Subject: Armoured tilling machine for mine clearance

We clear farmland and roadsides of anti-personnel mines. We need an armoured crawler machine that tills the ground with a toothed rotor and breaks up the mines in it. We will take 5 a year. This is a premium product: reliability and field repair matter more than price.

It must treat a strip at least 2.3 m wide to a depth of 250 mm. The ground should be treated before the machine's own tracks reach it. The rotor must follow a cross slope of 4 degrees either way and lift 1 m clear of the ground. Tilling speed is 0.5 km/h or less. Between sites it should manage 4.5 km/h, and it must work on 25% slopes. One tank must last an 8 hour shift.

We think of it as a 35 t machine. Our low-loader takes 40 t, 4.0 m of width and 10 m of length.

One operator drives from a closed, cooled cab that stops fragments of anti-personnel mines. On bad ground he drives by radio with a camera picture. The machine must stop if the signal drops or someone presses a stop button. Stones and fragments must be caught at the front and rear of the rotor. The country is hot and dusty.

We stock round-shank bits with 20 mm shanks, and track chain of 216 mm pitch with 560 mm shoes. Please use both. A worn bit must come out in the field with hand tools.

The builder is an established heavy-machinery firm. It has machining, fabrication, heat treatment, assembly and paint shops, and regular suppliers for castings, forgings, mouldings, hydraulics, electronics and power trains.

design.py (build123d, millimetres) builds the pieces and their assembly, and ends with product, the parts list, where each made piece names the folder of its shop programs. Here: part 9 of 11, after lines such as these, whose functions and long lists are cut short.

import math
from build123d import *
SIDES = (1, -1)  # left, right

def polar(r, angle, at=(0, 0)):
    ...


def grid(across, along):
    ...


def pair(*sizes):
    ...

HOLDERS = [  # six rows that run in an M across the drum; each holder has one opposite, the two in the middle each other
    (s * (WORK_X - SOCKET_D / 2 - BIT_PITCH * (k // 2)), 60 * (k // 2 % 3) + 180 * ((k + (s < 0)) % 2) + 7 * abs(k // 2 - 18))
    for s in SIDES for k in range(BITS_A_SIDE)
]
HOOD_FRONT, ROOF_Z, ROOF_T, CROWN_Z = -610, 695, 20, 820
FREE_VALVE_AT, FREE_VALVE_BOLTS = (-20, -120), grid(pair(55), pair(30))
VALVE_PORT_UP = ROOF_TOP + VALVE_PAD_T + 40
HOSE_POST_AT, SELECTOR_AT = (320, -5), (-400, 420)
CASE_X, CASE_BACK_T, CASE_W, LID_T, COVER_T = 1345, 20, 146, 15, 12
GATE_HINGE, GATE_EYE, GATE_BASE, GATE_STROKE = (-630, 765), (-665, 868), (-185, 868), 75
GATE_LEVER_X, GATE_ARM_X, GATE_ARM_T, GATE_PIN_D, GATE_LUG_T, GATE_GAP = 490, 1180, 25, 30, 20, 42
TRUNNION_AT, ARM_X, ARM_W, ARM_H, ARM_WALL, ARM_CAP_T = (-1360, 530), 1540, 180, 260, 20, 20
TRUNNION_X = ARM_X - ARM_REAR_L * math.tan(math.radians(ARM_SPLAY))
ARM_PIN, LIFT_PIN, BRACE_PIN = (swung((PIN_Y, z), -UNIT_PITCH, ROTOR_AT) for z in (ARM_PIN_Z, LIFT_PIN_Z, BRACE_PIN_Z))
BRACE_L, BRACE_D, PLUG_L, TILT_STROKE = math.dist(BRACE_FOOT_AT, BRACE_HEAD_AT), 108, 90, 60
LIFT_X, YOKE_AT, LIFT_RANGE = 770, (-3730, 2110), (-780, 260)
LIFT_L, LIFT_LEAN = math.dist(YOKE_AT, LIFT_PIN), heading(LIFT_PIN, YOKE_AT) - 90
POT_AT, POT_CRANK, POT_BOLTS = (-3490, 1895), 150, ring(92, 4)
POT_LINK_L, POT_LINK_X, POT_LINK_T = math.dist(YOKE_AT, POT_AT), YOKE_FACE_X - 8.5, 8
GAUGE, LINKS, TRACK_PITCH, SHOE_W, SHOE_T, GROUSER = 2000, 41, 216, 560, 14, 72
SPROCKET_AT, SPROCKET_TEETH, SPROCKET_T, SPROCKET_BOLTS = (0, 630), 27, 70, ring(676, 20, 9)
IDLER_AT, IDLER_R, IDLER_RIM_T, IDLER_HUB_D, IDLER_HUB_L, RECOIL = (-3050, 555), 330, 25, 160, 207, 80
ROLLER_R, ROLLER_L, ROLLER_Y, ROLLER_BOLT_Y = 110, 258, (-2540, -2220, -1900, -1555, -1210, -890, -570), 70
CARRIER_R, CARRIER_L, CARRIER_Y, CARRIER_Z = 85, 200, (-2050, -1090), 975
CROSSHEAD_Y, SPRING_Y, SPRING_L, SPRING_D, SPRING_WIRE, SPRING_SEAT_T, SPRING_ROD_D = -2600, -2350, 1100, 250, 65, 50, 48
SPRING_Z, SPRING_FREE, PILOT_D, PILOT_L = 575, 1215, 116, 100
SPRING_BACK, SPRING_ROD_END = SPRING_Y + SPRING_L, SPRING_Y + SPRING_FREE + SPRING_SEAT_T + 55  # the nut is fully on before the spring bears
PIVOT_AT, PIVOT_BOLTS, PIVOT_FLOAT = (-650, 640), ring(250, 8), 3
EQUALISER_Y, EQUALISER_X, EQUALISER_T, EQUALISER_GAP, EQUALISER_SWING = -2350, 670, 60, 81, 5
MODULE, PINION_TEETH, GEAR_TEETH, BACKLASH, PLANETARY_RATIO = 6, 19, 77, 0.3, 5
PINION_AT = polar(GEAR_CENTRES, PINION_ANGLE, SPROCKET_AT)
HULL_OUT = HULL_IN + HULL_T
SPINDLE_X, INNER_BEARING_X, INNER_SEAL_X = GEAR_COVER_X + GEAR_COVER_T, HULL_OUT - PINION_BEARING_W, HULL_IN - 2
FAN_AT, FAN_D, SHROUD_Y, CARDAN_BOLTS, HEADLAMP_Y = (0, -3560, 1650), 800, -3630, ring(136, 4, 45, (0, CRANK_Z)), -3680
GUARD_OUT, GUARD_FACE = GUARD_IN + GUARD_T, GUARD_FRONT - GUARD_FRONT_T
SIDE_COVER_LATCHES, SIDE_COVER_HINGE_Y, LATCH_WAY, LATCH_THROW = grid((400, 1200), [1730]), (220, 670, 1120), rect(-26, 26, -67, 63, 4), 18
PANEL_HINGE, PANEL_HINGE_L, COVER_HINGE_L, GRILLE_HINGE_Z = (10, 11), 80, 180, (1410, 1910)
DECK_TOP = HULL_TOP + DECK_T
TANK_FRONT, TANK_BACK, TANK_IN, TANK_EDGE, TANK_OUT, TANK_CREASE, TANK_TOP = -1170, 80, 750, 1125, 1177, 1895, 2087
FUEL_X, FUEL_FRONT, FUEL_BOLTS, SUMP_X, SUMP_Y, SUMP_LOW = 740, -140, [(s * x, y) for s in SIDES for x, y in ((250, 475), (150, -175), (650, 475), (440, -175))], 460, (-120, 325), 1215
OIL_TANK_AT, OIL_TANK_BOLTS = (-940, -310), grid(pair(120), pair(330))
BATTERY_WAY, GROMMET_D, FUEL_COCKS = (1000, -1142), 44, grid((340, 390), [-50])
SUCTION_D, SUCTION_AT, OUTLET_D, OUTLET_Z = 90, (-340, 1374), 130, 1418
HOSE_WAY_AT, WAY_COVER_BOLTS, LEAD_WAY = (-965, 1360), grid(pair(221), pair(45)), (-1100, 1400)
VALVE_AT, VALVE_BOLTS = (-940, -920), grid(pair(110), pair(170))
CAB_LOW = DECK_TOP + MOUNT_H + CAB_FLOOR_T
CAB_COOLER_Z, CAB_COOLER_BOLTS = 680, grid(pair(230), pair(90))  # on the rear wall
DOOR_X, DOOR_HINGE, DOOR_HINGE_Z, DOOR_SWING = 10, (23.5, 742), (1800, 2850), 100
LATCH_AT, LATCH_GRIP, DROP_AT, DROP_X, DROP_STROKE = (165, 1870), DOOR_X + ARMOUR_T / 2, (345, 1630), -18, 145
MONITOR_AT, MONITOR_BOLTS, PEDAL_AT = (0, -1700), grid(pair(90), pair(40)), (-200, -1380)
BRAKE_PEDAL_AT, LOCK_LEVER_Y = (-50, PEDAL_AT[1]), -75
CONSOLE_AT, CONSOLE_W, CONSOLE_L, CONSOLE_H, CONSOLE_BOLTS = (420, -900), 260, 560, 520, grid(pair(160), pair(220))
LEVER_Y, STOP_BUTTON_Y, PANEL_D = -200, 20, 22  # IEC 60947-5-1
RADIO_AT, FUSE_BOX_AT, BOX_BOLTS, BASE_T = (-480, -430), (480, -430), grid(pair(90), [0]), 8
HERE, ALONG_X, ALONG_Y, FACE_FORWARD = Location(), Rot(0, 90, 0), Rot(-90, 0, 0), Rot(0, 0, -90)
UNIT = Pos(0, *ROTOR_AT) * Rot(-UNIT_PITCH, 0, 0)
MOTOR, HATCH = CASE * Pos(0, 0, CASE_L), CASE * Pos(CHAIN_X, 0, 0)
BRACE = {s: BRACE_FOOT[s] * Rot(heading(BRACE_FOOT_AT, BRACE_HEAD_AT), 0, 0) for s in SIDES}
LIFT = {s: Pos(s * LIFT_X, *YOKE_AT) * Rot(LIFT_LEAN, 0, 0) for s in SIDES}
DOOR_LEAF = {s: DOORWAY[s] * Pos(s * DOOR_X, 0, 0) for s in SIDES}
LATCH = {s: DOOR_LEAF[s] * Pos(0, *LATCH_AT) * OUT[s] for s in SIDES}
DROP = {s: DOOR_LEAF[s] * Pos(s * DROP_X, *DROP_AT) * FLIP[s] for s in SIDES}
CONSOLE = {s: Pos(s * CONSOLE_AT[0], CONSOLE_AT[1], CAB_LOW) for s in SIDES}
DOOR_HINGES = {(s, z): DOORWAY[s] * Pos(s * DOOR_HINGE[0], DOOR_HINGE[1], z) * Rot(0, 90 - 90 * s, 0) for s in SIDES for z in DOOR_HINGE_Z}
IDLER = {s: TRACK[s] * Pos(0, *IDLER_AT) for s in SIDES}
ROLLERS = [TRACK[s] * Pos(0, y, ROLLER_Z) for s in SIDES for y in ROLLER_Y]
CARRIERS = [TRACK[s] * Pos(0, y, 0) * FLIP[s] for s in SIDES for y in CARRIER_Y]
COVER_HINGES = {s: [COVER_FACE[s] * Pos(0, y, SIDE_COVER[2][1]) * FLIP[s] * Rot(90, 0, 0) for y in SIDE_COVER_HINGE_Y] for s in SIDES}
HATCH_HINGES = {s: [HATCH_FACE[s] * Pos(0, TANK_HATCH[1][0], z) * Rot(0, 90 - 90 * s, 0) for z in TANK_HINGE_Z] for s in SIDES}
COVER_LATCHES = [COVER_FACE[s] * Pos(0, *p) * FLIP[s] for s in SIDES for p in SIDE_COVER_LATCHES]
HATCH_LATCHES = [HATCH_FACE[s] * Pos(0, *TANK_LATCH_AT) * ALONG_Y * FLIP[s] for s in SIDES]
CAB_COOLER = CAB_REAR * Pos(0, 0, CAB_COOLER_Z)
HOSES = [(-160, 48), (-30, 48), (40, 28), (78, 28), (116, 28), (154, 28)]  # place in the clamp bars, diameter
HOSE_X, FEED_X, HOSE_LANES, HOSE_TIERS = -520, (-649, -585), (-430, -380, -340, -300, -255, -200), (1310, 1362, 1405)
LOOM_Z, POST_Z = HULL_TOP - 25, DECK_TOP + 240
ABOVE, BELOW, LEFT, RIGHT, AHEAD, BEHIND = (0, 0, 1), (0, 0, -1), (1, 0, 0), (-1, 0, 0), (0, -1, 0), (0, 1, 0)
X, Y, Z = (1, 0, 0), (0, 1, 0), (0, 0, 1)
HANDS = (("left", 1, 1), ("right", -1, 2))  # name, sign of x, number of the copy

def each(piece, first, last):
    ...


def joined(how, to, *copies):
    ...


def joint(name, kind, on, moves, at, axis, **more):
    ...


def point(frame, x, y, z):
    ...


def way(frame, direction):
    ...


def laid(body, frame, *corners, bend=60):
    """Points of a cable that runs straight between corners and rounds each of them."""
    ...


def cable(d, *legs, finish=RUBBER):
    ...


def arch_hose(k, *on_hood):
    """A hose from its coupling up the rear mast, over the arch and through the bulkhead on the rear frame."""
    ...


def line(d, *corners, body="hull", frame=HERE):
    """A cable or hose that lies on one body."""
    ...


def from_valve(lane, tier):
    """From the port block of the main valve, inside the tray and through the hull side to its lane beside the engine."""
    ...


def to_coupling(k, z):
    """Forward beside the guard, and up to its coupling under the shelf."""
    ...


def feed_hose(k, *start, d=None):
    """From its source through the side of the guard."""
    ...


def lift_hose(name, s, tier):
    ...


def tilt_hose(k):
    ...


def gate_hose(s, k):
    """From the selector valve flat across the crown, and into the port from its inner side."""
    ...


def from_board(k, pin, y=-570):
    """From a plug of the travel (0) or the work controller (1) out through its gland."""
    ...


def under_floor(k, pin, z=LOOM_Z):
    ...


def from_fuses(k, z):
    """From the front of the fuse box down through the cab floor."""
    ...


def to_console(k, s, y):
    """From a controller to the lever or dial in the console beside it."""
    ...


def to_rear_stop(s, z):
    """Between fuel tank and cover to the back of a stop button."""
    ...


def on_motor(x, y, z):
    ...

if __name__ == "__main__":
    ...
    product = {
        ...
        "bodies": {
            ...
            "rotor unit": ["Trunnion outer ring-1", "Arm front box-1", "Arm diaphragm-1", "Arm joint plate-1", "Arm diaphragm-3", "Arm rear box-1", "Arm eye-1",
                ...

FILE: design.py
                *each("Bolt M12x25", 95, 108), "Speed pickup-1", "Pickup guard-1", *each("Bolt M8x20", 39, 42), "Case hatch-1", "Chain tensioner-1", "Bolt M10x25-49",
                "Bolt M10x25-50", *each("Bolt M10x25", 51, 54), "Skid sole-1", "Skid sole-2", "Skid cheek-1", "Skid cheek-2", "Skid rim-1", "Skid rim-2", "Skid toe-1",
                "Skid toe-2", *each("Bolt M20x45", 59, 66), "Box guard-1", "Box guard top-1", "Bolt M12x25-75", "Bolt M12x25-76", "Basket bracket-1", "Basket bracket-2",
                *each("Bolt M12x40", 53, 60), "Free valve-1", "Selector valve-1", *each("Bolt M10x80", 67, 74), *each("Gate pin", 3, 8), *each("Circlip 30", 3, 8),
                *each("Chain hanger", 10, 16), *each("Rear chain strand", 1, 49), *each("Joint pin", 3, 9), *each("Circlip 60", 3, 9), "Hose mast-1",
                "Long hose clamp-1", "Long hose clamp-2", "Short hose clamp-1", "Brace nut-1", "Brace nut-2", "Brace screw-1", "Brace screw-2", "Brace lock nut-1",
                "Brace lock nut-2", "Grease nipple-2", "Grease nipple-3", "Stay rib-1", "Stay rib-2", "Rotor face seal-1", "Rotor face seal-2", "Oil plug-29", "Breather plug-1",
                "Skid rib-1", "Skid rib-2", "Pickup guard end-1",
                "Foot pad-1", "Arm step-3", "Circlip 105-1", "Circlip 105-2", "Eye bush-1", "Eye bush-2", *each("Arm lug", 1, 4),
                *each("Fork gusset", 1, 4), *each("Lug bush", 1, 4), "Arm pin-1", "Arm pin-2", "Small keeper-15", "Small keeper-16", "Bolt M20x45-67", "Bolt M20x45-68", *each("Gate washer", 1, 6)],
            "right arm": ["Trunnion outer ring-2", "Arm front box-2", "Arm diaphragm-2", "Arm joint plate-2", "Arm diaphragm-4", "Arm rear box-2", "Arm eye-2",
                "Trunnion block-2", "Arm step-2", "Lug-3", "Lug-4", "Ball outer ring-4", "Trunnion cap-2", "Bolt M24x100-11", "Bolt M24x100-12", "Joint pin-10",
                "Circlip 60-10", "Foot pad-2", "Arm step-4", "Circlip 105-3", "Circlip 105-4"],
            "tilt barrel": ["Tilt cylinder barrel-1", "Eye bush-3", "Grease nipple-4"],
            "tilt rod": ["Tilt cylinder rod-1", "Ball outer ring-7"],
            "left lift barrel": ["Lift cylinder barrel-1"],
            "right lift barrel": ["Lift cylinder barrel-2"],
            "left lift rod": ["Lift cylinder rod-1", "Ball outer ring-8"],
            "right lift rod": ["Lift cylinder rod-2", "Ball outer ring-9"],
            "rotor": ["Drum shell-1", "Drum disc-1", "Drum disc-2", *each("Bit holder", 1, 142), *each("Bit", 1, 142), "Driven stub shaft-1", "Idle stub shaft-1",
                *each("Bolt M20x60", 67, 82), "Rotor bearing inner ring-1", "Rotor bearing inner ring-2", "Large keeper-4", "Large keeper-5", "Bolt M20x45-50",
                "Bolt M20x45-51", "Hub spacer-1", "Chain wheel hub-1", "Rotor chain wheel-1", "Rotor chain wheel-2", "Wrap guard-1", "Wrap guard-2",
                "Rotor face seal sleeve-1", "Rotor face seal sleeve-2"],
            "motor shaft": ["Rotor motor shaft-1", "Chain wheel hub-2", "Motor chain wheel-1", "Motor chain wheel-2", "Pulse wheel-1", "Bolt M20x45-52"],
            "gate": ["Gate tube-1", "Gate rail-1", "Gate arm-1", "Gate arm-2", "Gate lever-1", "Gate lever-2", "Gate pin-1", "Gate pin-2", "Circlip 30-1",
                "Circlip 30-2", *each("Chain hanger", 1, 9), *each("Bolt M12x25", 77, 94), *each("Front chain strand", 1, 63)],
            "left gate barrel": ["Gate cylinder barrel-1"],
            "right gate barrel": ["Gate cylinder barrel-2"],
            "left gate rod": ["Gate cylinder rod-1"],
            "right gate rod": ["Gate cylinder rod-2"],
        },
        "joins": [  # welds are MAG fillets; panes are bedded in adhesive sealant; bolts are class 10.9, set with thread locker
            *[[holder, "Drum shell-1", "weld"] for holder in each("Bit holder", 1, len(HOLDERS))],
            *[[f"Bit-{k + 1}", f"Bit holder-{k + 1}", "press"] for k in range(len(HOLDERS))],  # a spring sleeve grips the bore, and the bit turns in it
            *joined("weld", "Hull floor-1", "Hull side-1", "Hull side-2", "Hull bulkhead-1", "Hull back-1"),
            *joined("weld", "Hull side-2", "Hull bulkhead-1", "Hull back-1", "Pivot cross plate-1", "Saddle plate-1", "Saddle plate-2", "Hull nose-1", "Hull chin-1",
                "Cooler shelf-1", *each("Mounting pad", 5, 8), "Gear case ring-2", "Pivot boss-2", "Outrigger-1", "Outrigger-2"),
            *joined("weld", "Hull side-1", "Hull bulkhead-1", "Hull back-1", "Pivot cross plate-1", "Saddle plate-1", "Saddle plate-2", "Hull nose-1", "Hull chin-1",
                "Cooler shelf-1", *each("Mounting pad", 1, 4), "Gear case ring-1", "Pivot boss-1", "Left outrigger-1", "Left outrigger-2"),
            *[[f"Outrigger flange-{k}", f"Outrigger-{k}", "weld"] for k in (1, 2)],
            *joined("weld", "Hull nose-1", "Cooler shelf-1"),
            *joined("press", "Equaliser bar-1", "Large bush-1", "Ball outer ring-1", "Ball outer ring-2"),
            *joined("press", "Large bush-1", "Equaliser seal-1", "Equaliser seal-2"),
            *joined("press", "Pinion shaft-1", "Pinion bearing inner ring-1", "Pinion bearing inner ring-3"),
            *joined("press", "Pinion shaft-2", "Pinion bearing inner ring-2", "Pinion bearing inner ring-4"),
            *joined("press", "Hull side-1", "Pinion bearing outer ring-1", "Pinion bearing outer ring-5"),
            *joined("press", "Hull side-2", "Pinion bearing outer ring-2", "Pinion bearing outer ring-6"),
            *joined("press", "Gear case cover-1", "Pinion bearing outer ring-3", "Pinion spacer-1"),
            *joined("press", "Gear case cover-2", "Pinion bearing outer ring-4", "Pinion spacer-2"),
            *joined("press", "Pinion spacer-1", "Bore plug-3"),
            *joined("press", "Seal carrier-1", "Pinion seal-1"),
            *joined("press", "Seal carrier-2", "Bore plug-1"),
            *joined("press", "Sun shaft-1", "Pinion bearing inner ring-5"),
            *joined("press", "Gear case ring-1", *each("Dowel", 1, 4)),
            *joined("press", "Pinion spacer-2", "Bore plug-4"),
            *joined("press", "Seal carrier-3", "Pinion seal-2"),
            *joined("press", "Seal carrier-4", "Bore plug-2"),
            *joined("press", "Sun shaft-2", "Pinion bearing inner ring-6"),
            *joined("press", "Gear case ring-2", *each("Dowel", 5, 8)),
            *joined("weld", "Bonnet top-1", "Bonnet side-1", "Bonnet side-2", "Exhaust stack-1", "Intake pipe-1", "Breather pipe-1", "Long handle-1",
                "Long handle-2"),
            *joined("weld", "Bonnet side-1", "Bonnet sill-1", *each("Cover hinge base", 1, 3)),
            *joined("weld", "Bonnet side-2", "Bonnet sill-2", *each("Cover hinge base", 4, 6)),
            *joined("clamp", "Exhaust stack-1", "Stack band-1", "Rain cap-1"),
            *joined("clamp", "Intake pipe-1", "Precleaner-1"),
            *joined("clamp", "Breather pipe-1", "Breather cap-1"),
            *joined("weld", "Engine side cover-1", "Paddle handle-1", "Paddle handle-2", *each("Cover hinge leaf", 1, 3)),
            *joined("weld", "Engine side cover-2", "Paddle handle-3", "Paddle handle-4", *each("Cover hinge leaf", 4, 6)),
            *joined("weld", "Guard front-1", "Left guard side-1", "Right guard side-1", "Guard top-1", "Lamp hood-1", "Lamp hood-2"),
            *joined("weld", "Left guard side-1", "Yoke boss-1", "Guard top-1", "Lamp hood-1"),
            *joined("weld", "Right guard side-1", "Yoke boss-2", "Guard top-1", "Lamp hood-2"),
            *joined("weld", "Guard top-1", "Lamp hood-1", "Lamp hood-2", "Grab handle-1"),
            *joined("weld", "Lamp hood-1", "Lamp grille-1"),
            *joined("weld", "Lamp hood-2", "Lamp grille-2"),
            *joined("weld", "Grille-1", "Grille hinge leaf-1", "Grille hinge leaf-2"),
            *joined("weld", "Grille-2", "Grille hinge leaf-3", "Grille hinge leaf-4"),
            *joined("weld", "Guard front-1", *each("Grille hinge base", 1, 4)),
            *joined("weld", "Guard top-1", "Marker post-1"),
            *joined("weld", "Left guard side-1", "Clip pad-1", "Clip pad-2"),
            *joined("weld", "Right guard side-1", "Clip pad-3", "Clip pad-4"),
            *joined("press", "Yoke boss-1", "Large bush-2", "Large bush-3"),
            *joined("press", "Yoke boss-2", "Large bush-4", "Large bush-5"),
            *joined("weld", "Yoke plate-1", "Yoke journal-1", "Yoke block-1", "Yoke block-2"),
            *joined("weld", "Yoke plate-2", "Yoke journal-2", "Yoke block-3", "Yoke block-4"),
            *joined("press", "Cable way cover-1", "Grommet-8"),
            *joined("press", "Left guard side-1", *each("Grommet", 1, 3)),  # pushed in, and held by its own squeeze
            *joined("press", "Right guard side-1", *each("Grommet", 4, 6)),  # pushed in, and held by its own squeeze
            *joined("weld", "Deck-1", "Deck valance-1", "Deck valance-2", "Cab sill-1", "Cab sill-2"),
            *joined("weld", "Fuel tank floor-1", "Fuel sump-1", "Fuel sump end-1", "Fuel sump end-2", "Fuel tank wrap-1", "Fuel tank end-1", "Fuel tank end-2"),
            *joined("weld", "Fuel sump-1", "Fuel sump end-1", "Fuel sump end-2", "Fuel cock-1", "Fuel cock-2"),
            *joined("weld", "Fuel tank wrap-1", "Fuel tank end-1", "Fuel tank end-2", "Fuel filler-1"),
            *joined("clamp", "Battery-1", "Terminal fuse-1"),
            *joined("press", "Deck-1", "Grommet-7"),  # pushed in, and held by its own squeeze
            *joined("weld", "Cab floor-1", "Cab shell-1", "Cab rear wall-1"),
            *joined("press", "Cab floor-1", "Cable transit-1"),  # its wedge spreads it in the slot
            *joined("weld", "Cab shell-1", "Cab rear wall-1", "Cab ceiling-1", *each("Handle foot", 1, 4), *each("Hinge pin leaf", 1, 4)),
            *joined("weld", "Long handle-3", "Handle foot-1", "Handle foot-2"),
            *joined("weld", "Long handle-4", "Handle foot-3", "Handle foot-4"),
            *joined("weld", "Cab rear wall-1", "Cab ceiling-1"),
            *joined("weld", "Cab roof-1", *each("Roof spacer", 1, 4)),
            *joined("weld", "Console top-1", "Console side-1", "Console side-2"),
            *joined("weld", "Console top-2", "Console side-3", "Console side-4"),
            *joined("glue", "Cab shell-1", "Side pane-1", "Side pane-2", "Slit pane-1", "Slit pane-2", "Front pane-1"),
            *joined("glue", "Cab rear wall-1", "Rear pane-1"),
            *joined("weld", "Door-1", "Door stay bracket-1", "Grab handle-2", "Drop bolt guide-1", "Hinge door leaf-1", "Hinge door leaf-2"),
            *joined("weld", "Door-2", "Door stay bracket-2", "Grab handle-3", "Drop bolt guide-2", "Hinge door leaf-3", "Hinge door leaf-4"),
            *joined("press", "Drop bolt guide-1", "Drop bolt sleeve-1"),
            *joined("press", "Drop bolt guide-2", "Drop bolt sleeve-2"),
            *joined("glue", "Door-1", "Door seal-1", "Door pane-1"),
            *joined("glue", "Door-2", "Door seal-2", "Door pane-2"),
            *joined("weld", "Tank cover skin-1", "Tank cover foot-1", "Tank cover front-1", "Tank cover front-2", "Grab handle-4", "Grab handle-5", "Lamp pad-1",
                "Lamp pad-3"),
            *joined("weld", "Tank cover skin-2", "Tank cover foot-2", "Tank cover front-3", "Tank cover front-4", "Grab handle-6", "Grab handle-7", "Lamp pad-2"),
            *joined("weld", "Tank cover front-2", "Tail side-1", "Tank cover tab-2"),
            *joined("weld", "Tank cover front-4", "Tail side-2", "Tank cover tab-4"),
            *joined("weld", "Tail side-1", "Tank cover tail-1"),
            *joined("weld", "Tail side-2", "Tank cover tail-2"),
            *joined("weld", "Tank cover front-1", "Tank rail-1", "Tank cover tab-1"),
            *joined("weld", "Tank cover front-3", "Tank rail-2", "Tank cover tab-3"),
            *joined("weld", "Tank cover skin-1", "Striker-1", "Panel hinge base-1", "Panel hinge base-2"),
            *joined("weld", "Tank cover skin-2", "Striker-2", "Panel hinge base-3", "Panel hinge base-4"),
            *joined("weld", "Tank hatch-1", "Paddle handle-5", "Panel hinge leaf-1", "Panel hinge leaf-2"),
            *joined("weld", "Tank hatch-2", "Paddle handle-6", "Panel hinge leaf-3", "Panel hinge leaf-4"),
            *joined("weld", "Track beam-1", "Spring bulkhead-1", "Spring bulkhead-2", "Sole bar-1", "Pivot cheek-1", "Beam end-1", "Trunnion pad-1", "Carrier pad-1",
                "Carrier pad-2", "Spring cover-1"),
            *joined("weld", "Track beam-2", "Spring bulkhead-3", "Spring bulkhead-4", "Sole bar-4", "Pivot cheek-4", "Beam end-4", "Trunnion pad-2", "Carrier pad-3",
                "Carrier pad-4", "Spring cover-2"),
            *joined("weld", "Spring bulkhead-2", "Track beam-3"),
            *joined("weld", "Spring bulkhead-1", "Track beam-3", "Spring pilot-1"),
            *joined("weld", "Spring bulkhead-4", "Track beam-4"),
            *joined("weld", "Spring bulkhead-3", "Track beam-4", "Spring pilot-2"),
            *joined("weld", "Track beam-3", "Sole bar-2", "Pivot cheek-2", "Beam end-2", "Equaliser lug-1", "Equaliser lug-2", "Spring cover-1"),
            *joined("weld", "Track beam-4", "Sole bar-3", "Pivot cheek-3", "Beam end-3", "Equaliser lug-3", "Equaliser lug-4", "Spring cover-2"),
            *joined("weld", "Sole bar-1", "Pivot cheek-1", "Beam end-1", "Idler horn-1", "Roller guard-1"),
            *joined("weld", "Sole bar-2", "Pivot cheek-2", "Beam end-2", "Idler horn-2", "Roller guard-2"),
            *joined("weld", "Sole bar-3", "Pivot cheek-3", "Beam end-3", "Idler horn-3", "Roller guard-3"),
            *joined("weld", "Sole bar-4", "Pivot cheek-4", "Beam end-4", "Idler horn-4", "Roller guard-4"),
            *joined("weld", "Beam end-1", "Idler horn-1"),
            *joined("weld", "Beam end-2", "Idler horn-2"),
            *joined("weld", "Beam end-3", "Idler horn-3"),
            *joined("weld", "Beam end-4", "Idler horn-4"),
            *joined("weld", "Pivot tube-1", "Pivot cheek-1", "Pivot cheek-2"),
            *joined("weld", "Pivot tube-2", "Pivot cheek-3", "Pivot cheek-4"),
            *joined("weld", "Trunnion pad-1", "Trunnion-1"),
            *joined("weld", "Trunnion pad-2", "Trunnion-2"),
            *joined("press", "Pivot cheek-1", "Pivot bush-1"),
            *joined("press", "Pivot cheek-2", "Pivot bush-2", "Pivot seal-1"),
            *joined("press", "Pivot cheek-3", "Pivot bush-3", "Pivot seal-2"),
            *joined("press", "Pivot cheek-4", "Pivot bush-4"),
            *joined("weld", "Idler crosshead-1", "Idler fork arm-1", "Idler fork arm-2"),
            *joined("weld", "Idler crosshead-2", "Idler fork arm-3", "Idler fork arm-4"),
            *joined("weld", "Idler fork arm-1", "Idler slide-1"),
            *joined("weld", "Idler fork arm-2", "Idler slide-2"),
            *joined("weld", "Idler fork arm-3", "Idler slide-3"),
            *joined("weld", "Idler fork arm-4", "Idler slide-4"),
            *joined("weld", "Idler hub-1", "Idler web-1", "Idler web-2"),
            *joined("weld", "Idler hub-2", "Idler web-3", "Idler web-4"),
            *joined("weld", "Idler web-2", "Idler rim-1"),
            *joined("weld", "Idler web-1", "Idler rim-1"),
            *joined("weld", "Idler web-4", "Idler rim-2"),
            *joined("weld", "Idler web-3", "Idler rim-2"),
            *joined("weld", "Idler rim-1", "Idler flange-1"),
            *joined("weld", "Idler rim-2", "Idler flange-2"),
            *joined("press", "Idler hub-1", "Axle bush-1", "Axle bush-2", "Axle seal-1", "Axle seal-2"),
            *joined("press", "Idler hub-2", "Axle bush-3", "Axle bush-4", "Axle seal-3", "Axle seal-4"),
            *joined("press", "Idler axle-1", "Axle seal sleeve-1", "Axle seal sleeve-2"),
            *joined("press", "Idler axle-2", "Axle seal sleeve-3", "Axle seal sleeve-4"),
            *joined("press", "Track roller-1", "Axle bush-5", "Axle bush-6", "Axle seal-5", "Axle seal-6"),
            *joined("press", "Track roller-2", "Axle bush-7", "Axle bush-8", "Axle seal-7", "Axle seal-8"),
            *joined("press", "Track roller-3", "Axle bush-9", "Axle bush-10", "Axle seal-9", "Axle seal-10"),
            *joined("press", "Track roller-4", "Axle bush-11", "Axle bush-12", "Axle seal-11", "Axle seal-12"),
            *joined("press", "Track roller-5", "Axle bush-13", "Axle bush-14", "Axle seal-13", "Axle seal-14"),
            *joined("press", "Track roller-6", "Axle bush-15", "Axle bush-16", "Axle seal-15", "Axle seal-16"),
            *joined("press", "Track roller-7", "Axle bush-17", "Axle bush-18", "Axle seal-17", "Axle seal-18"),
            *joined("press", "Track roller-8", "Axle bush-19", "Axle bush-20", "Axle seal-19", "Axle seal-20"),
            *joined("press", "Track roller-9", "Axle bush-21", "Axle bush-22", "Axle seal-21", "Axle seal-22"),
            *joined("press", "Track roller-10", "Axle bush-23", "Axle bush-24", "Axle seal-23", "Axle seal-24"),
            *joined("press", "Track roller-11", "Axle bush-25", "Axle bush-26", "Axle seal-25", "Axle seal-26"),
            *joined("press", "Track roller-12", "Axle bush-27", "Axle bush-28", "Axle seal-27", "Axle seal-28"),
            *joined("press", "Track roller-13", "Axle bush-29", "Axle bush-30", "Axle seal-29", "Axle seal-30"),
            *joined("press", "Track roller-14", "Axle bush-31", "Axle bush-32", "Axle seal-31", "Axle seal-32"),
            *joined("press", "Roller axle-1", "Axle seal sleeve-5", "Axle seal sleeve-6", "Roller collar-1", "Roller collar-2"),
            *joined("press", "Roller axle-2", "Axle seal sleeve-7", "Axle seal sleeve-8", "Roller collar-3", "Roller collar-4"),
            *joined("press", "Roller axle-3", "Axle seal sleeve-9", "Axle seal sleeve-10", "Roller collar-5", "Roller collar-6"),
            *joined("press", "Roller axle-4", "Axle seal sleeve-11", "Axle seal sleeve-12", "Roller collar-7", "Roller collar-8"),
            *joined("press", "Roller axle-5", "Axle seal sleeve-13", "Axle seal sleeve-14", "Roller collar-9", "Roller collar-10"),
            *joined("press", "Roller axle-6", "Axle seal sleeve-15", "Axle seal sleeve-16", "Roller collar-11", "Roller collar-12"),
            *joined("press", "Roller axle-7", "Axle seal sleeve-17", "Axle seal sleeve-18", "Roller collar-13", "Roller collar-14"),
            *joined("press", "Roller axle-8", "Axle seal sleeve-19", "Axle seal sleeve-20", "Roller collar-15", "Roller collar-16"),
            *joined("press", "Roller axle-9", "Axle seal sleeve-21", "Axle seal sleeve-22", "Roller collar-17", "Roller collar-18"),
            *joined("press", "Roller axle-10", "Axle seal sleeve-23", "Axle seal sleeve-24", "Roller collar-19", "Roller collar-20"),
            *joined("press", "Roller axle-11", "Axle seal sleeve-25", "Axle seal sleeve-26", "Roller collar-21", "Roller collar-22"),
            *joined("press", "Roller axle-12", "Axle seal sleeve-27", "Axle seal sleeve-28", "Roller collar-23", "Roller collar-24"),
            *joined("press", "Roller axle-13", "Axle seal sleeve-29", "Axle seal sleeve-30", "Roller collar-25", "Roller collar-26"),
            *joined("press", "Roller axle-14", "Axle seal sleeve-31", "Axle seal sleeve-32", "Roller collar-27", "Roller collar-28"),
            *joined("weld", "Carrier foot-1", "Carrier bracket-1"),
            *joined("weld", "Carrier foot-2", "Carrier bracket-2"),
            *joined("weld", "Carrier foot-3", "Carrier bracket-3"),
            *joined("weld", "Carrier foot-4", "Carrier bracket-4"),
            *joined("press", "Carrier roller-1", "Axle bush-33", "Axle bush-34", "Axle seal-33", "Axle seal-34"),
            *joined("press", "Carrier roller-2", "Axle bush-35", "Axle bush-36", "Axle seal-35", "Axle seal-36"),
            *joined("press", "Carrier roller-3", "Axle bush-37", "Axle bush-38", "Axle seal-37", "Axle seal-38"),
            *joined("press", "Carrier roller-4", "Axle bush-39", "Axle bush-40", "Axle seal-39", "Axle seal-40"),
            *joined("press", "Carrier pin-1", "Axle seal sleeve-33", "Axle seal sleeve-34"),
            *joined("press", "Carrier pin-2", "Axle seal sleeve-35", "Axle seal sleeve-36"),
            *joined("press", "Carrier pin-3", "Axle seal sleeve-37", "Axle seal sleeve-38"),
            *joined("press", "Carrier pin-4", "Axle seal sleeve-39", "Axle seal sleeve-40"),
            *joined("snap", "Joint pin-1", "Circlip 60-1"),
            *joined("snap", "Joint pin-2", "Circlip 60-2"),
            *joined("weld", "Weight mounting plate-1", "Weight side-1", "Weight side-2"),
            *joined("weld", "Weight side-2", "Weight floor-1", "Weight wall-1", "Weight wall-2", "Weight upper rib-2", "Weight lower rib-2"),
            *joined("weld", "Weight side-1", "Weight floor-1", "Weight wall-1", "Weight wall-2", "Weight upper rib-1", "Weight lower rib-1"),
            *joined("weld", "Weight floor-1", "Weight wall-1", "Weight wall-2"),
            *[[f"Rear bracket skin-{k}", f"{to}-{k}", "weld"] for n, s, k in HANDS for to in ("Weight side", "Rear bracket cheek")],
            *joined("rests", "Weight floor-1", *each("Weight slab", 1, 20)),
            *joined("weld", "Arm front box-1", "Arm diaphragm-1", "Arm joint plate-1", "Foot pad-1", "Arm step-3", "Lug-5", "Lug-6"),
            *joined("weld", "Arm front box-2", "Arm diaphragm-2", "Arm joint plate-2", "Foot pad-2", "Arm step-4"),
            *joined("weld", "Arm joint plate-1", "Arm rear box-1"),
            *joined("weld", "Arm joint plate-2", "Arm rear box-2"),
            *joined("weld", "Arm rear box-1", "Arm diaphragm-3", "Arm step-1"),
            *joined("weld", "Arm rear box-2", "Arm diaphragm-4", "Arm step-2"),

            *joined("weld", "Arm diaphragm-1", "Arm eye-1"),
            *joined("weld", "Foot pad-1", "Lug-1", "Lug-2"),
            *joined("weld", "Arm diaphragm-2", "Arm eye-2"),
            *joined("weld", "Foot pad-2", "Lug-3", "Lug-4"),
            *joined("weld", "Arm diaphragm-3", "Trunnion block-1"),
            *joined("weld", "Arm diaphragm-4", "Trunnion block-2"),
            *joined("press", "Arm eye-1", "Ball outer ring-3"),
            *joined("snap", "Arm eye-1", "Circlip 105-1", "Circlip 105-2"),
            *joined("press", "Arm eye-2", "Ball outer ring-4"),
            *joined("snap", "Arm eye-2", "Circlip 105-3", "Circlip 105-4"),
            *joined("weld", "Brace tube-1", "Brace plug-1", "Brace nut-1"),
            *joined("weld", "Brace plug-1", "Plain eye-1"),
            *joined("press", "Plain eye-1", "Eye bush-1"),
            *joined("weld", "Brace screw-1", "Ball eye-1"),
            *joined("press", "Ball eye-1", "Ball outer ring-5"),
            *joined("weld", "Centre brace tube-1", "Brace plug-2", "Brace nut-2"),
            *joined("weld", "Brace plug-2", "Plain eye-2"),
            *joined("press", "Plain eye-2", "Eye bush-2"),
            *joined("weld", "Brace screw-2", "Ball eye-2"),
            *joined("press", "Ball eye-2", "Ball outer ring-6"),
            *joined("press", "Tilt cylinder barrel-1", "Eye bush-3"),
            *joined("press", "Tilt cylinder rod-1", "Ball outer ring-7"),
            *joined("press", "Lift cylinder rod-1", "Ball outer ring-8"),
            *joined("press", "Lift cylinder rod-2", "Ball outer ring-9"),
            *joined("weld", "Frame face-1", "Frame chord-1", "Frame chord-2", "Frame end-1", "Frame end-2", "Hood roof-1",
                *each("Hood gusset", 1, 4), *each("Liner rib", 1, 3), "Rear cleat-1", "Rear cleat-2", "Hose bulkhead-1"),
            *joined("weld", "Frame chord-1", "Frame end-1", "Frame end-2", "Frame back-1", *each("Frame rib", 1, 8)),
            *joined("weld", "Frame chord-2", "Frame end-1", "Frame end-2", "Frame back-1", *each("Frame rib", 1, 8), "Hose bulkhead-1"),
            *joined("weld", "Frame back-1", *each("Frame rib", 1, 8), "Stay rib-1", "Stay rib-2"),
            *joined("weld", "Frame rib-2", "Stay rib-1", "Stay rib-2"),
            *joined("weld", "Frame rib-3", "Stay rib-1", "Stay rib-2"),
            *joined("weld", "Frame end-2", "Frame back-1"),
            *joined("weld", "Frame back-1", *each("Lug", 7, 16), *each("Arm lug", 1, 4), *each("Fork gusset", 1, 4)),
            *[[f"Arm lug-{first + a}", f"Fork gusset-{first + b}", "weld"] for first in (1, 3) for a, b in grid((0, 1), (0, 1))],
            *[[f"Lug bush-{k}", f"Arm lug-{k}", "press"] for k in range(1, 5)],
            *joined("weld", "Hood roof-1", *each("Hood gusset", 1, 4), "Hood crown-1", "Crown end-1", "Crown end-2", "Crown gusset-1", "Crown gusset-2",
                *each("Liner rib", 1, 3), "Front cleat-1", "Front cleat-2", "Rear cleat-1", "Rear cleat-2", *each("Gate hinge lug", 1, 8), "Valve pad-2"),
            *joined("weld", "Hood crown-1", "Crown end-1", "Crown end-2", *each("Gate cylinder lug", 1, 4), "Valve pad-1", "Hose post-1"),
            *joined("weld", "Crown end-1", "Crown gusset-1", "Lifting eye-1"),
            *joined("weld", "Crown end-2", "Crown gusset-2", "Lifting eye-2"),
            *joined("weld", "Liner rib-3", "Hood liner-1"),
            *joined("weld", "Liner rib-2", "Hood liner-1"),
            *joined("weld", "Liner rib-1", "Hood liner-1"),
            *joined("weld", "Hose bulkhead-1", "Mast lug-1"),
            *joined("weld", "Drum shell-1", "Drum disc-1", "Drum disc-2"),
            *joined("weld", "Drum disc-1", "Wrap guard-1"),
            *joined("weld", "Drum disc-2", "Wrap guard-2"),
            *joined("weld", "Side plate-1", "Front flange bar-1", "Rear flange bar-1", "Foot bar-1"),
            *joined("weld", "Side plate-2", "Front flange bar-2", "Rear flange bar-2", "Foot bar-2"),
            *joined("press", "Bearing housing-1", "Rotor face seal-1", "Rotor bearing outer ring-1"),  # the outer ring is a push fit
            *joined("press", "Bearing housing-2", "Rotor face seal-2", "Rotor bearing outer ring-2"),  # the outer ring is a push fit
            *joined("press", "Driven stub shaft-1", "Rotor face seal sleeve-1", "Rotor bearing inner ring-1"),
            *joined("press", "Idle stub shaft-1", "Rotor face seal sleeve-2", "Rotor bearing inner ring-2"),
            *joined("weld", "Case back-1", "Case front wall-1", "Case rear wall-1", "Case bow-1", "Case bow-2"),
            *joined("weld", "Case rear wall-1", "Case bow-1", "Case bow-2", "Case lid-1"),
            *joined("weld", "Case front wall-1", "Case bow-1", "Case bow-2", "Case lid-1"),
            *joined("weld", "Case bow-2", "Case lid-1"),
            *joined("weld", "Case bow-1", "Case lid-1"),
            *joined("weld", "Motor plate-1", "Nut M24-5"),  # an unplated nut, welded on both flanks and along its top
            *joined("weld", "Chain wheel hub-1", "Rotor chain wheel-1", "Rotor chain wheel-2"),
            *joined("weld", "Chain wheel hub-2", "Motor chain wheel-1", "Motor chain wheel-2"),
            *joined("weld", "Skid sole-1", "Skid cheek-1", "Skid rim-1"),
            *joined("weld", "Skid sole-2", "Skid cheek-2", "Skid rim-2"),
            *joined("weld", "Skid cheek-1", "Skid toe-1"),
            *joined("weld", "Skid rim-1", "Skid toe-1"),
            *joined("weld", "Skid cheek-2", "Skid toe-2"),
            *joined("weld", "Skid rim-2", "Skid toe-2"),
            *joined("weld", "Skid rib-1", "Skid sole-1", "Skid cheek-1", "Skid rim-1"),
            *joined("weld", "Skid rib-2", "Skid sole-2", "Skid cheek-2", "Skid rim-2"),
            *joined("weld", "Pickup guard-1", "Pickup guard end-1"),
            *joined("weld", "Box guard-1", "Box guard top-1"),
            *joined("weld", "Gate tube-1", "Gate rail-1", "Gate arm-1", "Gate arm-2", "Gate lever-1", "Gate lever-2"),
            *joined("snap", "Gate pin-1", "Circlip 30-1"),
            *joined("snap", "Gate pin-2", "Circlip 30-2"),
            *joined("snap", "Gate pin-3", "Circlip 30-3"),
            *joined("snap", "Gate pin-4", "Circlip 30-4"),
            *joined("snap", "Gate pin-5", "Circlip 30-5"),
            *joined("snap", "Gate pin-6", "Circlip 30-6"),
            *joined("snap", "Gate pin-7", "Circlip 30-7"),
            *joined("snap", "Gate pin-8", "Circlip 30-8"),
            *joined("linked", "Chain hanger-1", *each("Front chain strand", 1, 7)),
            *joined("linked", "Chain hanger-2", *each("Front chain strand", 8, 14)),
            *joined("linked", "Chain hanger-3", *each("Front chain strand", 15, 21)),
            *joined("linked", "Chain hanger-4", *each("Front chain strand", 22, 28)),
            *joined("linked", "Chain hanger-5", *each("Front chain strand", 29, 35)),
            *joined("linked", "Chain hanger-6", *each("Front chain strand", 36, 42)),
            *joined("linked", "Chain hanger-7", *each("Front chain strand", 43, 49)),
            *joined("linked", "Chain hanger-8", *each("Front chain strand", 50, 56)),
            *joined("linked", "Chain hanger-9", *each("Front chain strand", 57, 63)),
            *joined("linked", "Chain hanger-10", *each("Rear chain strand", 1, 7)),
            *joined("linked", "Chain hanger-11", *each("Rear chain strand", 8, 14)),
            *joined("linked", "Chain hanger-12", *each("Rear chain strand", 15, 21)),
            *joined("linked", "Chain hanger-13", *each("Rear chain strand", 22, 28)),
            *joined("linked", "Chain hanger-14", *each("Rear chain strand", 29, 35)),
            *joined("linked", "Chain hanger-15", *each("Rear chain strand", 36, 42)),
            *joined("linked", "Chain hanger-16", *each("Rear chain strand", 43, 49)),
            *joined("snap", "Joint pin-3", "Circlip 60-3"),
            *joined("snap", "Joint pin-4", "Circlip 60-4"),
            *joined("snap", "Joint pin-5", "Circlip 60-5"),
            *joined("snap", "Joint pin-6", "Circlip 60-6"),
            *joined("snap", "Joint pin-7", "Circlip 60-7"),
            *joined("snap", "Joint pin-8", "Circlip 60-8"),
            *joined("snap", "Joint pin-9", "Circlip 60-9"),
            *joined("snap", "Joint pin-10", "Circlip 60-10"),
            *joined("clamp", "Hose mast-1", "Long hose clamp-1", "Long hose clamp-2", "Short hose clamp-1"),
            *joined("clamp", "Rear hose mast-1", *each("Lower bundle clamp", 1, 2), *each("Upper bundle clamp", 1, 2)),
            *joined("weld", "Coupling shelf-1", "Mast bracket-1", *each("Large hose coupling", 1, 2), *each("Small hose coupling", 1, 4)),
        ],
        "joints": [
            joint("equaliser", "hinge", "hull", "equaliser", (0, EQUALISER_Y, PIVOT_AT[1]), Y, range=[-EQUALISER_SWING, EQUALISER_SWING], holds_by="load"),
            *[joint(f"{n} swing", "turn-slide", "hull", f"{n} track frame", (s * GAUGE / 2, *PIVOT_AT), X) for n, s, k in HANDS],
            *[joint(f"{n} sprocket", "hinge", "hull", f"{n} sprocket", (s * GAUGE / 2, *SPROCKET_AT), X) for n, s, k in HANDS],
            *[joint(f"{n} bull gear", "hinge", "hull", f"{n} bull gear", (s * SPINDLE_X, *SPROCKET_AT), X) for n, s, k in HANDS],
            *[joint(f"{n} pinion", "hinge", "hull", f"{n} pinion", (s * HULL_OUT, *PINION_AT), X) for n, s, k in HANDS],
            *[joint(f"{n} recoil", "slide", f"{n} track frame", f"{n} idler fork", IDLER[s].position, Y, range=[0, RECOIL]) for n, s, k in HANDS],
            *[joint(f"{n} idler", "hinge", f"{n} idler fork", f"{n} idler", IDLER[s].position, X) for n, s, k in HANDS],
            *[joint(f"roller {k + 1}", "hinge", f"{HANDS[k // len(ROLLER_Y)][0]} track frame", f"roller {k + 1}", at.position, X) for k, at in enumerate(ROLLERS)],
            *[joint(f"carrier roller {k + 1}", "hinge", f"{HANDS[k // len(CARRIER_Y)][0]} track frame", f"carrier roller {k + 1}", point(at, 0, 0, CARRIER_Z), X) for k, at in enumerate(CARRIERS)],
            # The tilt cylinder swings the right arm against the left one, which is pinned to the rotor unit by two braces and counts as one body with it
            joint("left trunnion", "ball", "left track frame", "rotor unit", (TRUNNION_X, *TRUNNION_AT), X),
            joint("right arm", "ball", "rotor unit", "right arm", (-ARM_X, *ARM_PIN), X),
            joint("tilt barrel", "hinge", "right arm", "tilt barrel", BRACE[-1].position, X),
            joint("tilt", "slide", "tilt barrel", "tilt rod", point(BRACE[-1], 0, 700, 0), way(BRACE[-1], Y), range=[-TILT_STROKE, TILT_STROKE]),
            *[joint(f"{n} yoke", "hinge", "hull", f"{n} yoke", (s * GUARD_OUT, *YOKE_AT), X) for n, s, k in HANDS],
            *[joint(f"{n} collar", "hinge", f"{n} yoke", f"{n} lift barrel", LIFT[s].position, way(LIFT[s], Y)) for n, s, k in HANDS],
            *[joint(f"{n} lift", "slide", f"{n} lift barrel", f"{n} lift rod", LIFT[s].position, way(LIFT[s], (0, 0, -1)), range=LIFT_RANGE) for n, s, k in HANDS],
            *[joint(f"{n} potentiometer", "hinge", "hull", f"{n} sensor lever", (s * GUARD_OUT, *POT_AT), X) for n, s, k in HANDS],
            *[joint(f"{n} sensor link", "hinge", f"{n} yoke", f"{n} sensor link", (s * POT_LINK_X, *polar(POT_CRANK, 90 + LIFT_LEAN, YOKE_AT)), X) for n, s, k in HANDS],
            joint("rotor", "hinge", "rotor unit", "rotor", UNIT.position, X),
            joint("rotor motor", "hinge", "rotor unit", "motor shaft", point(MOTOR, CASE_X, 0, 0), X),
            joint("gate hinge", "hinge", "rotor unit", "gate", point(UNIT, 0, *GATE_HINGE), X),
            *[joint(f"{n} gate barrel", "hinge", "rotor unit", f"{n} gate barrel", point(UNIT, s * GATE_LEVER_X, *GATE_BASE), X) for n, s, k in HANDS],
            *[joint(f"{n} gate", "slide", f"{n} gate barrel", f"{n} gate rod", point(UNIT, s * GATE_LEVER_X, *GATE_BASE), way(UNIT, Y), range=[0, GATE_STROKE]) for n, s, k in HANDS],
            joint("fan", "hinge", "hull", "fan", FAN_AT, Y),
            *[joint(f"{n} side cover", "hinge", "hull", f"{n} side cover", point(COVER_HINGES[s][1], *PANEL_HINGE, 0), way(COVER_HINGES[s][1], Z), range=[0, 90],
                    holds_by=[f"Cover hinge base-{3 * k - 1}", f"Cover hinge leaf-{3 * k - 1}"], after={f"paddle {2 * k - 1}": LATCH_THROW, f"paddle {2 * k}": LATCH_THROW}) for n, s, k in HANDS],
            *[joint(f"{n} tank hatch", "hinge", "hull", f"{n} tank hatch", point(HATCH_HINGES[s][0], *PANEL_HINGE, 0), (0, 0, s), range=[0, 90], holds_by="hand",
                    after={f"paddle {4 + k}": LATCH_THROW}) for n, s, k in HANDS],
            *[joint(f"paddle {k}", "slide", panel, f"paddle {k}", at.position, way(at, Z), range=[0, LATCH_THROW], holds_by=[f"Paddle handle-{k}", f"Paddle bolt-{k}"])
              for k, (at, panel) in enumerate(zip(COVER_LATCHES + HATCH_LATCHES, ["left side cover"] * 2 + ["right side cover"] * 2 + ["left tank hatch", "right tank hatch"]), 1)],
            *[joint(f"{n} door", "hinge", "hull", f"{n} door", DOOR_HINGES[s, DOOR_HINGE_Z[0]].position, (0, 0, s), range=[0, DOOR_SWING], holds_by="hand", after={f"{n} latch": 90}) for n, s, k in HANDS],
            *[joint(f"{n} latch", "hinge", f"{n} door", f"{n} latch", LATCH[s].position, way(DOOR_LEAF[s], RIGHT), range=[0, 90], holds_by=[f"Latch bush-{k}", f"Latch handle-{k}"]) for n, s, k in HANDS],
            *[joint(f"{n} drop bolt", "slide", f"{n} door", f"{n} drop bolt", DROP[s].position, BELOW, range=[0, DROP_STROKE], holds_by=[f"Drop bolt sleeve-{k}", f"Drop bolt-{k}"],
                    after={f"{n} latch": 90, f"{n} door": DOOR_SWING}) for n, s, k in HANDS],
        ],
        "loops": [
            # The balls at the ends of the equaliser bar float along their pins.
            *[{"between": [f"{n} track frame", "equaliser"], "type": "slot", "at": (s * EQUALISER_X, EQUALISER_Y, PIVOT_AT[1]), "axis": X, "along": Y} for n, s, k in HANDS],
            {"between": ["right arm", "right track frame"], "type": "ball", "at": (-TRUNNION_X, *TRUNNION_AT), "axis": X},
            {"between": ["tilt rod", "rotor unit"], "type": "ball", "at": (-ARM_X, *BRACE_PIN), "axis": X},
            *[{"between": [f"{n} lift rod", "rotor unit"], "type": "ball", "at": (s * LIFT_X, *LIFT_PIN), "axis": X} for n, s, k in HANDS],
            *[{"between": [f"{n} sensor link", f"{n} sensor lever"], "at": (s * POT_LINK_X, *polar(POT_CRANK, 90 + LIFT_LEAN, POT_AT)), "axis": X} for n, s, k in HANDS],
            *[{"between": [f"{n} gate rod", "gate"], "at": point(UNIT, s * GATE_LEVER_X, *GATE_EYE), "axis": X} for n, s, k in HANDS],
        ],
        "couples": [
            *[{"follows": f"{n} bull gear", "drive": f"{n} sprocket", "ratio": PLANETARY_RATIO, "between": [f"Sun shaft-{k}", f"Drive hub-{k}"], "unit": True} for n, s, k in HANDS],
            *[{"follows": f"{n} pinion", "drive": f"{n} bull gear", "ratio": -GEAR_TEETH / PINION_TEETH, "between": [f"Pinion shaft-{k}", f"Bull gear-{k}"]} for n, s, k in HANDS],
            *[{"follows": f"{n} idler", "drive": f"{n} sprocket", "between": [f"Idler rim-{k}", f"Sprocket-{k}"], "belt": f"Track chain-{k}"} for n, s, k in HANDS],
            {"follows": "rotor motor", "drive": "rotor", "between": ["Motor chain wheel-1", "Rotor chain wheel-1"], "belt": "Roller chain-1"},
        ],
        "springs": [
            {"copy": f"Recoil spring-{k}", "from": [f"{n} idler fork", (s * GAUGE / 2, SPRING_Y, SPRING_Z)], "to": [f"{n} track frame", (s * GAUGE / 2, SPRING_BACK, SPRING_Z)]}
            for n, s, k in HANDS
        ],
        "drives": [
            *[{"joint": f"{n} sprocket", "by": ["Steering unit-1", f"Steering output-{k}"], "rated": 55000, "peak": 80000, "speed": 230, "brake": True} for n, s, k in HANDS],
            # Cylinders: the rod side and the full bore at 22.6 MPa, the gate's at 6 MPa. Their brake is the closed spool
            *[{"joint": f"{n} lift", "by": [f"Lift cylinder barrel-{k}", f"Lift cylinder rod-{k}"], "rated": 90000, "peak": 177000, "speed": 205, "brake": True} for n, s, k in HANDS],
            {"joint": "tilt", "by": ["Tilt cylinder barrel-1", "Tilt cylinder rod-1"], "rated": 312000, "peak": 399000, "speed": 60, "brake": True},
            *[{"joint": f"{n} gate", "by": [f"Gate cylinder barrel-{k}", f"Gate cylinder rod-{k}"], "rated": 12900, "peak": 18700, "speed": 50, "brake": True} for n, s, k in HANDS],
            {"joint": "rotor", "by": ["Rotor motor-1", "Rotor motor shaft-1"], "rated": 3400, "peak": 4750, "speed": 1800},  # at 25 and 35 MPa
            {"joint": "fan", "by": ["Cooling pack-1", "Fan-1"], "rated": 60, "peak": 90, "speed": 10800},
        ],
        # 24 V, 90 A: alternator and two 12 V batteries in series, minus on the frame; starter 400 A on 70 mm2; fuse box on 16 mm2 behind the 100 A terminal fuse.
        # 24 V, 15 A a controller, behind the stop relay: when it drops, spools and rotor pump centre and the spring brakes close. Its coil lies in series with
        # the stop button in the cab, the two at the rear, and the receiver's safety contacts, which open on the transmitter's stop key or after 0.5 s without signal.
        # 5 V, 0.5 A: the regulator of each controller, for levers, dial, pedals, potentiometers and speed pickup.
        # Travel controller (left): four clutch, two brake and two steering valves; travel lever, fuel dial, decelerator and brake pedal.
        # The left lock lever (parking) breaks the travel controller's feed at the fuse box, so that the clutches open and the spring brakes close; the starter works only then.
        # The right one (work equipment) breaks the work controller's, so that spools and rotor pump centre.
        # Work controller (right): the main valve's pilots for lift, tilt or gate, and fan, the rotor pump's control and the selector valve;
        # rotor lever, two lift potentiometers, oil temperature and speed pickup. Selector and pickup are reached by the conduit in the arch, which has a plug in the sixth coupling.
        # CAN joins both to engine controller, monitor and radio receiver. Lamps, beacons, cameras, wipers and air conditioner (25 A) have their own fuses.
        # The rotor runs in a closed circuit. Its motor flushes 70 l/min through the oil cooler, which go back to the tank with the 35 l/min of the fan.
        # Hose ends, plugs, conduit and the clips inside the hull are left out
        "cables": [
            # oil and fuel
            cable(SUCTION_D, laid("hull", HERE, (OIL_TANK_AT[0] + OUTLET_D / 2, SUCTION_AT[0], OUTLET_Z), (-350, SUCTION_AT[0], 1356), (-350, -560, 1290), (-350, -780, 1150),
                                  (-350, -1680, 1150), (-70, -1680, 1235), bend=120)),  # with moulded elbows
            line(60, (VALVE_AT[0], VALVE_AT[1] + 150, 1600), (OIL_TANK_AT[0], OIL_TANK_AT[1] - 305, 1600)),
            line(38, *from_valve(4, 1), (HOSE_LANES[4], -1780, HOSE_TIERS[1]), (-130, -1780, 1310)),
            *[line(28, *from_valve(5, tier), (x, VALVE_AT[1] + 115, HOSE_TIERS[tier]), (x, -480, 1300), (x, -355, 1300)) for tier, x in ((1, 175), (2, 225))],
            *[line(22, *from_valve(lane, 2), (HOSE_LANES[lane], -3150, HOSE_TIERS[2]), (-420, -3350, z), (-445, -3480, z), (-445, SHROUD_Y, z)) for lane, z in ((2, 1550), (3, 1600))],  # fan motor, and back through the oil cooler
            *[line(14, (x, y - 25, SUMP_LOW - 24), (x, -250, SUMP_LOW - 24), (x, -450, 1260), (x, -2160 - x, 1260), (240, -2160 - x, 1210)) for x, y in FUEL_COCKS],
            *[lift_hose(n, s, tier) for n, s, k in HANDS for tier in range(2)],
            feed_hose(0, (-130, -1605, 1264), (HOSE_LANES[0], -1605, 1264), (HOSE_LANES[0], -1950, HOSE_TIERS[0])),
            feed_hose(1, (-130, -1555, 1264), (HOSE_LANES[0], -1400, 1220), (HOSE_LANES[0], -1700, HOSE_TIERS[1])),
            line(28, *to_coupling(2, 1432)[::-1], (FEED_X[1], -3440, 1432), (-400, -3440, 1432), (-400, SHROUD_Y, 1432)),  # flushing and case drain, into the oil cooler
            line(38, *from_valve(0, 2), (HOSE_LANES[0], -2900, HOSE_TIERS[2]), (-420, -3250, 1490), (-435, SHROUD_Y, 1490)),  # from the oil cooler to the return gallery
            *[feed_hose(k, *from_valve(1, k - 3)) for k in (3, 4)],
            *[line(38, (200, y, 1210), (270, y, 1320), (x, y - 200, 1320), (x, SHROUD_Y, 1320)) for x, y in ((385, -1350), (435, -1250))],  # converter oil, to its cooler and back
            arch_hose(0, (-840, -25, 955), (500, -25, 975), on_motor(640, -55, 105), on_motor(855, -55, 105)),
            arch_hose(1, (-620, 380, 930), (-715, 50, 955), (0, 55, 955), (250, 55, 1010), (500, 55, 1010), on_motor(640, 55, 105), on_motor(855, 55, 105)),
            arch_hose(2, (-600, 60, 880), (0, 60, 880), (250, 60, 930), (560, 60, 930), on_motor(700, 0, -40), on_motor(865, 0, -40)),
            *[arch_hose(k, (HOSE_X + HOSES[k][0], SELECTOR_AT[1] + 45, VALVE_PORT_UP)) for k in (3, 4, 5)],
            *[line(16, (FREE_VALVE_AT[0] + 75, y, 862), (FREE_VALVE_AT[0] + 125, y, 862), (220, lane, CROWN_Z + 10), (x, lane, CROWN_Z + 10), (x, y + 400, CROWN_Z + 20), on_motor(700, dy, 30), on_motor(900, dy, 30), body="rotor unit", frame=UNIT)
              for x, y, lane, dy in ((410, -152, -170, -80), (380, -88, -140, 80))],
            *[tilt_hose(k) for k in range(2)],
            *[gate_hose(s, k) for s in SIDES for k in range(2)],
            # coolant and charge air
            line(60, (0, -3200, 1730), (0, -3280, 1730), (120, -3410, 1930), (220, -3410, 2095), (220, SHROUD_Y, 2095)),
            line(60, (180, -3200, 1210), (180, -3290, 1210), (300, -3430, 1290), (300, SHROUD_Y, 1290)),
            line(76, (-230, -2780, 1800), (-230, -3400, 1800), (-340, -3420, 2020), (-340, SHROUD_Y, 2020)),
            line(76, (205, -3100, 1660), (205, -3250, 1660), (340, -3420, 2020), (340, SHROUD_Y, 2020)),
            # supply
            line(16, (1000, -660, POST_Z), (1000, -660, POST_Z + 70), (1000, -460, POST_Z + 70), (1000, -460, POST_Z)),
            line(16, (1000, -60, POST_Z), (1000, -60, POST_Z + 70), (1000, 50, POST_Z + 70), (1000, 50, DECK_TOP)),
            line(16, (1000, -1060, POST_Z), (1000, -1060, POST_Z + 60), (1006, BATTERY_WAY[1], POST_Z + 60), (1006, BATTERY_WAY[1], LEAD_WAY[1] - 6),
                 *[(x, LEAD_WAY[0], LEAD_WAY[1] - 6) for x in (700, 420)], (290, -2200, 1380), (290, -2200, 1225)),
            line(10, (FUSE_BOX_AT[0] - 60, FUSE_BOX_AT[1] - 55, CAB_LOW + 50), (FUSE_BOX_AT[0] - 60, -570, CAB_LOW + 50), (255, -570, CAB_LOW + 50), (255, -570, 1410),
                 *[(x, LEAD_WAY[0], LEAD_WAY[1] + 9) for x in (400, 700)], (991, BATTERY_WAY[1], 1410), (991, BATTERY_WAY[1], POST_Z - 10), (970, -1078, POST_Z - 10)),
            line(10, (330, -2920, 1400), (330, -2260, 1400), (290, -2260, 1225)),
            line(8, (FUSE_BOX_AT[0] - 45, FUSE_BOX_AT[1] - 55, CAB_LOW + 80), (FUSE_BOX_AT[0] - 45, -530, CAB_LOW + 80), (-CONSOLE_AT[0], -530, CAB_LOW + 80),
                 point(CONSOLE[-1], 0, STOP_BUTTON_Y, 80), point(CONSOLE[-1], 0, STOP_BUTTON_Y, CONSOLE_H - 40)),
            *[line(8, *from_board(k, -66, -505), (340, -505, CAB_LOW + 45 + 15 * k), (340, FUSE_BOX_AT[1], CAB_LOW + 45 + 15 * k), (FUSE_BOX_AT[0] - 78, FUSE_BOX_AT[1], CAB_LOW + 45 + 15 * k)) for k in range(2)],
            line(6, *from_fuses(5, DECK_TOP + 20), (TANK_IN - 5, -550, DECK_TOP + 20), *to_rear_stop(1, DECK_TOP + 20)),
            line(6, *to_rear_stop(1, DECK_TOP + 32)[::-1], *[(x, -350, DECK_TOP + 32) for x in pair(TANK_IN - 5)], *to_rear_stop(-1, DECK_TOP + 32)),
            line(10, (FUSE_BOX_AT[0] - 60, FUSE_BOX_AT[1] + 42, CAB_LOW + 95), (FUSE_BOX_AT[0] - 60, FUSE_BOX_AT[1] + 42, CAB_LOW + CAB_COOLER_Z), point(CAB_COOLER, -170, -260, 0)),
            line(6, *[(x, FUSE_BOX_AT[1] + y, CAB_LOW + 20) for x, y in ((RADIO_AT[0], 55), (RADIO_AT[0], 120), (FUSE_BOX_AT[0], 120), (FUSE_BOX_AT[0], 55))]),  # radio stop
            # CAN, with 24 V
            line(6, *from_board(0, -52, -495), *from_board(1, -48, -495)[::-1]),
            line(6, *from_board(1, -54, -495), (-340, -495, CAB_LOW + 24), (-340, RADIO_AT[1], CAB_LOW + 24), (RADIO_AT[0] + 78, RADIO_AT[1], CAB_LOW + 24)),
            line(6, *from_board(0, -48, -630), (220, -660, CAB_LOW + 5), (220, -1560, CAB_LOW + 5), (0, -1600, CAB_LOW + 40), (0, MONITOR_AT[1] + 40, CAB_LOW + 40)),
            line(8, *under_floor(0, -50), (280, -1450, LOOM_Z), (280, -2600, LOOM_Z), (215, -2600, LOOM_Z)),
            # controls, sensors and valves
            to_console(0, 1, LEVER_Y), to_console(0, 1, STOP_BUTTON_Y), to_console(1, -1, LEVER_Y),
            line(6, *from_board(0, -32, -630), (-220, -660, CAB_LOW + 5), (-220, -1200, CAB_LOW + 5), (PEDAL_AT[0], PEDAL_AT[1] - 25, CAB_LOW + 18)),
            line(6, *from_board(0, -39, -645), (-210, -672, CAB_LOW + 12), (-210, -1150, CAB_LOW + 5), (BRAKE_PEDAL_AT[0], -1300, CAB_LOW + 18), (BRAKE_PEDAL_AT[0], BRAKE_PEDAL_AT[1] - 25, CAB_LOW + 18)),
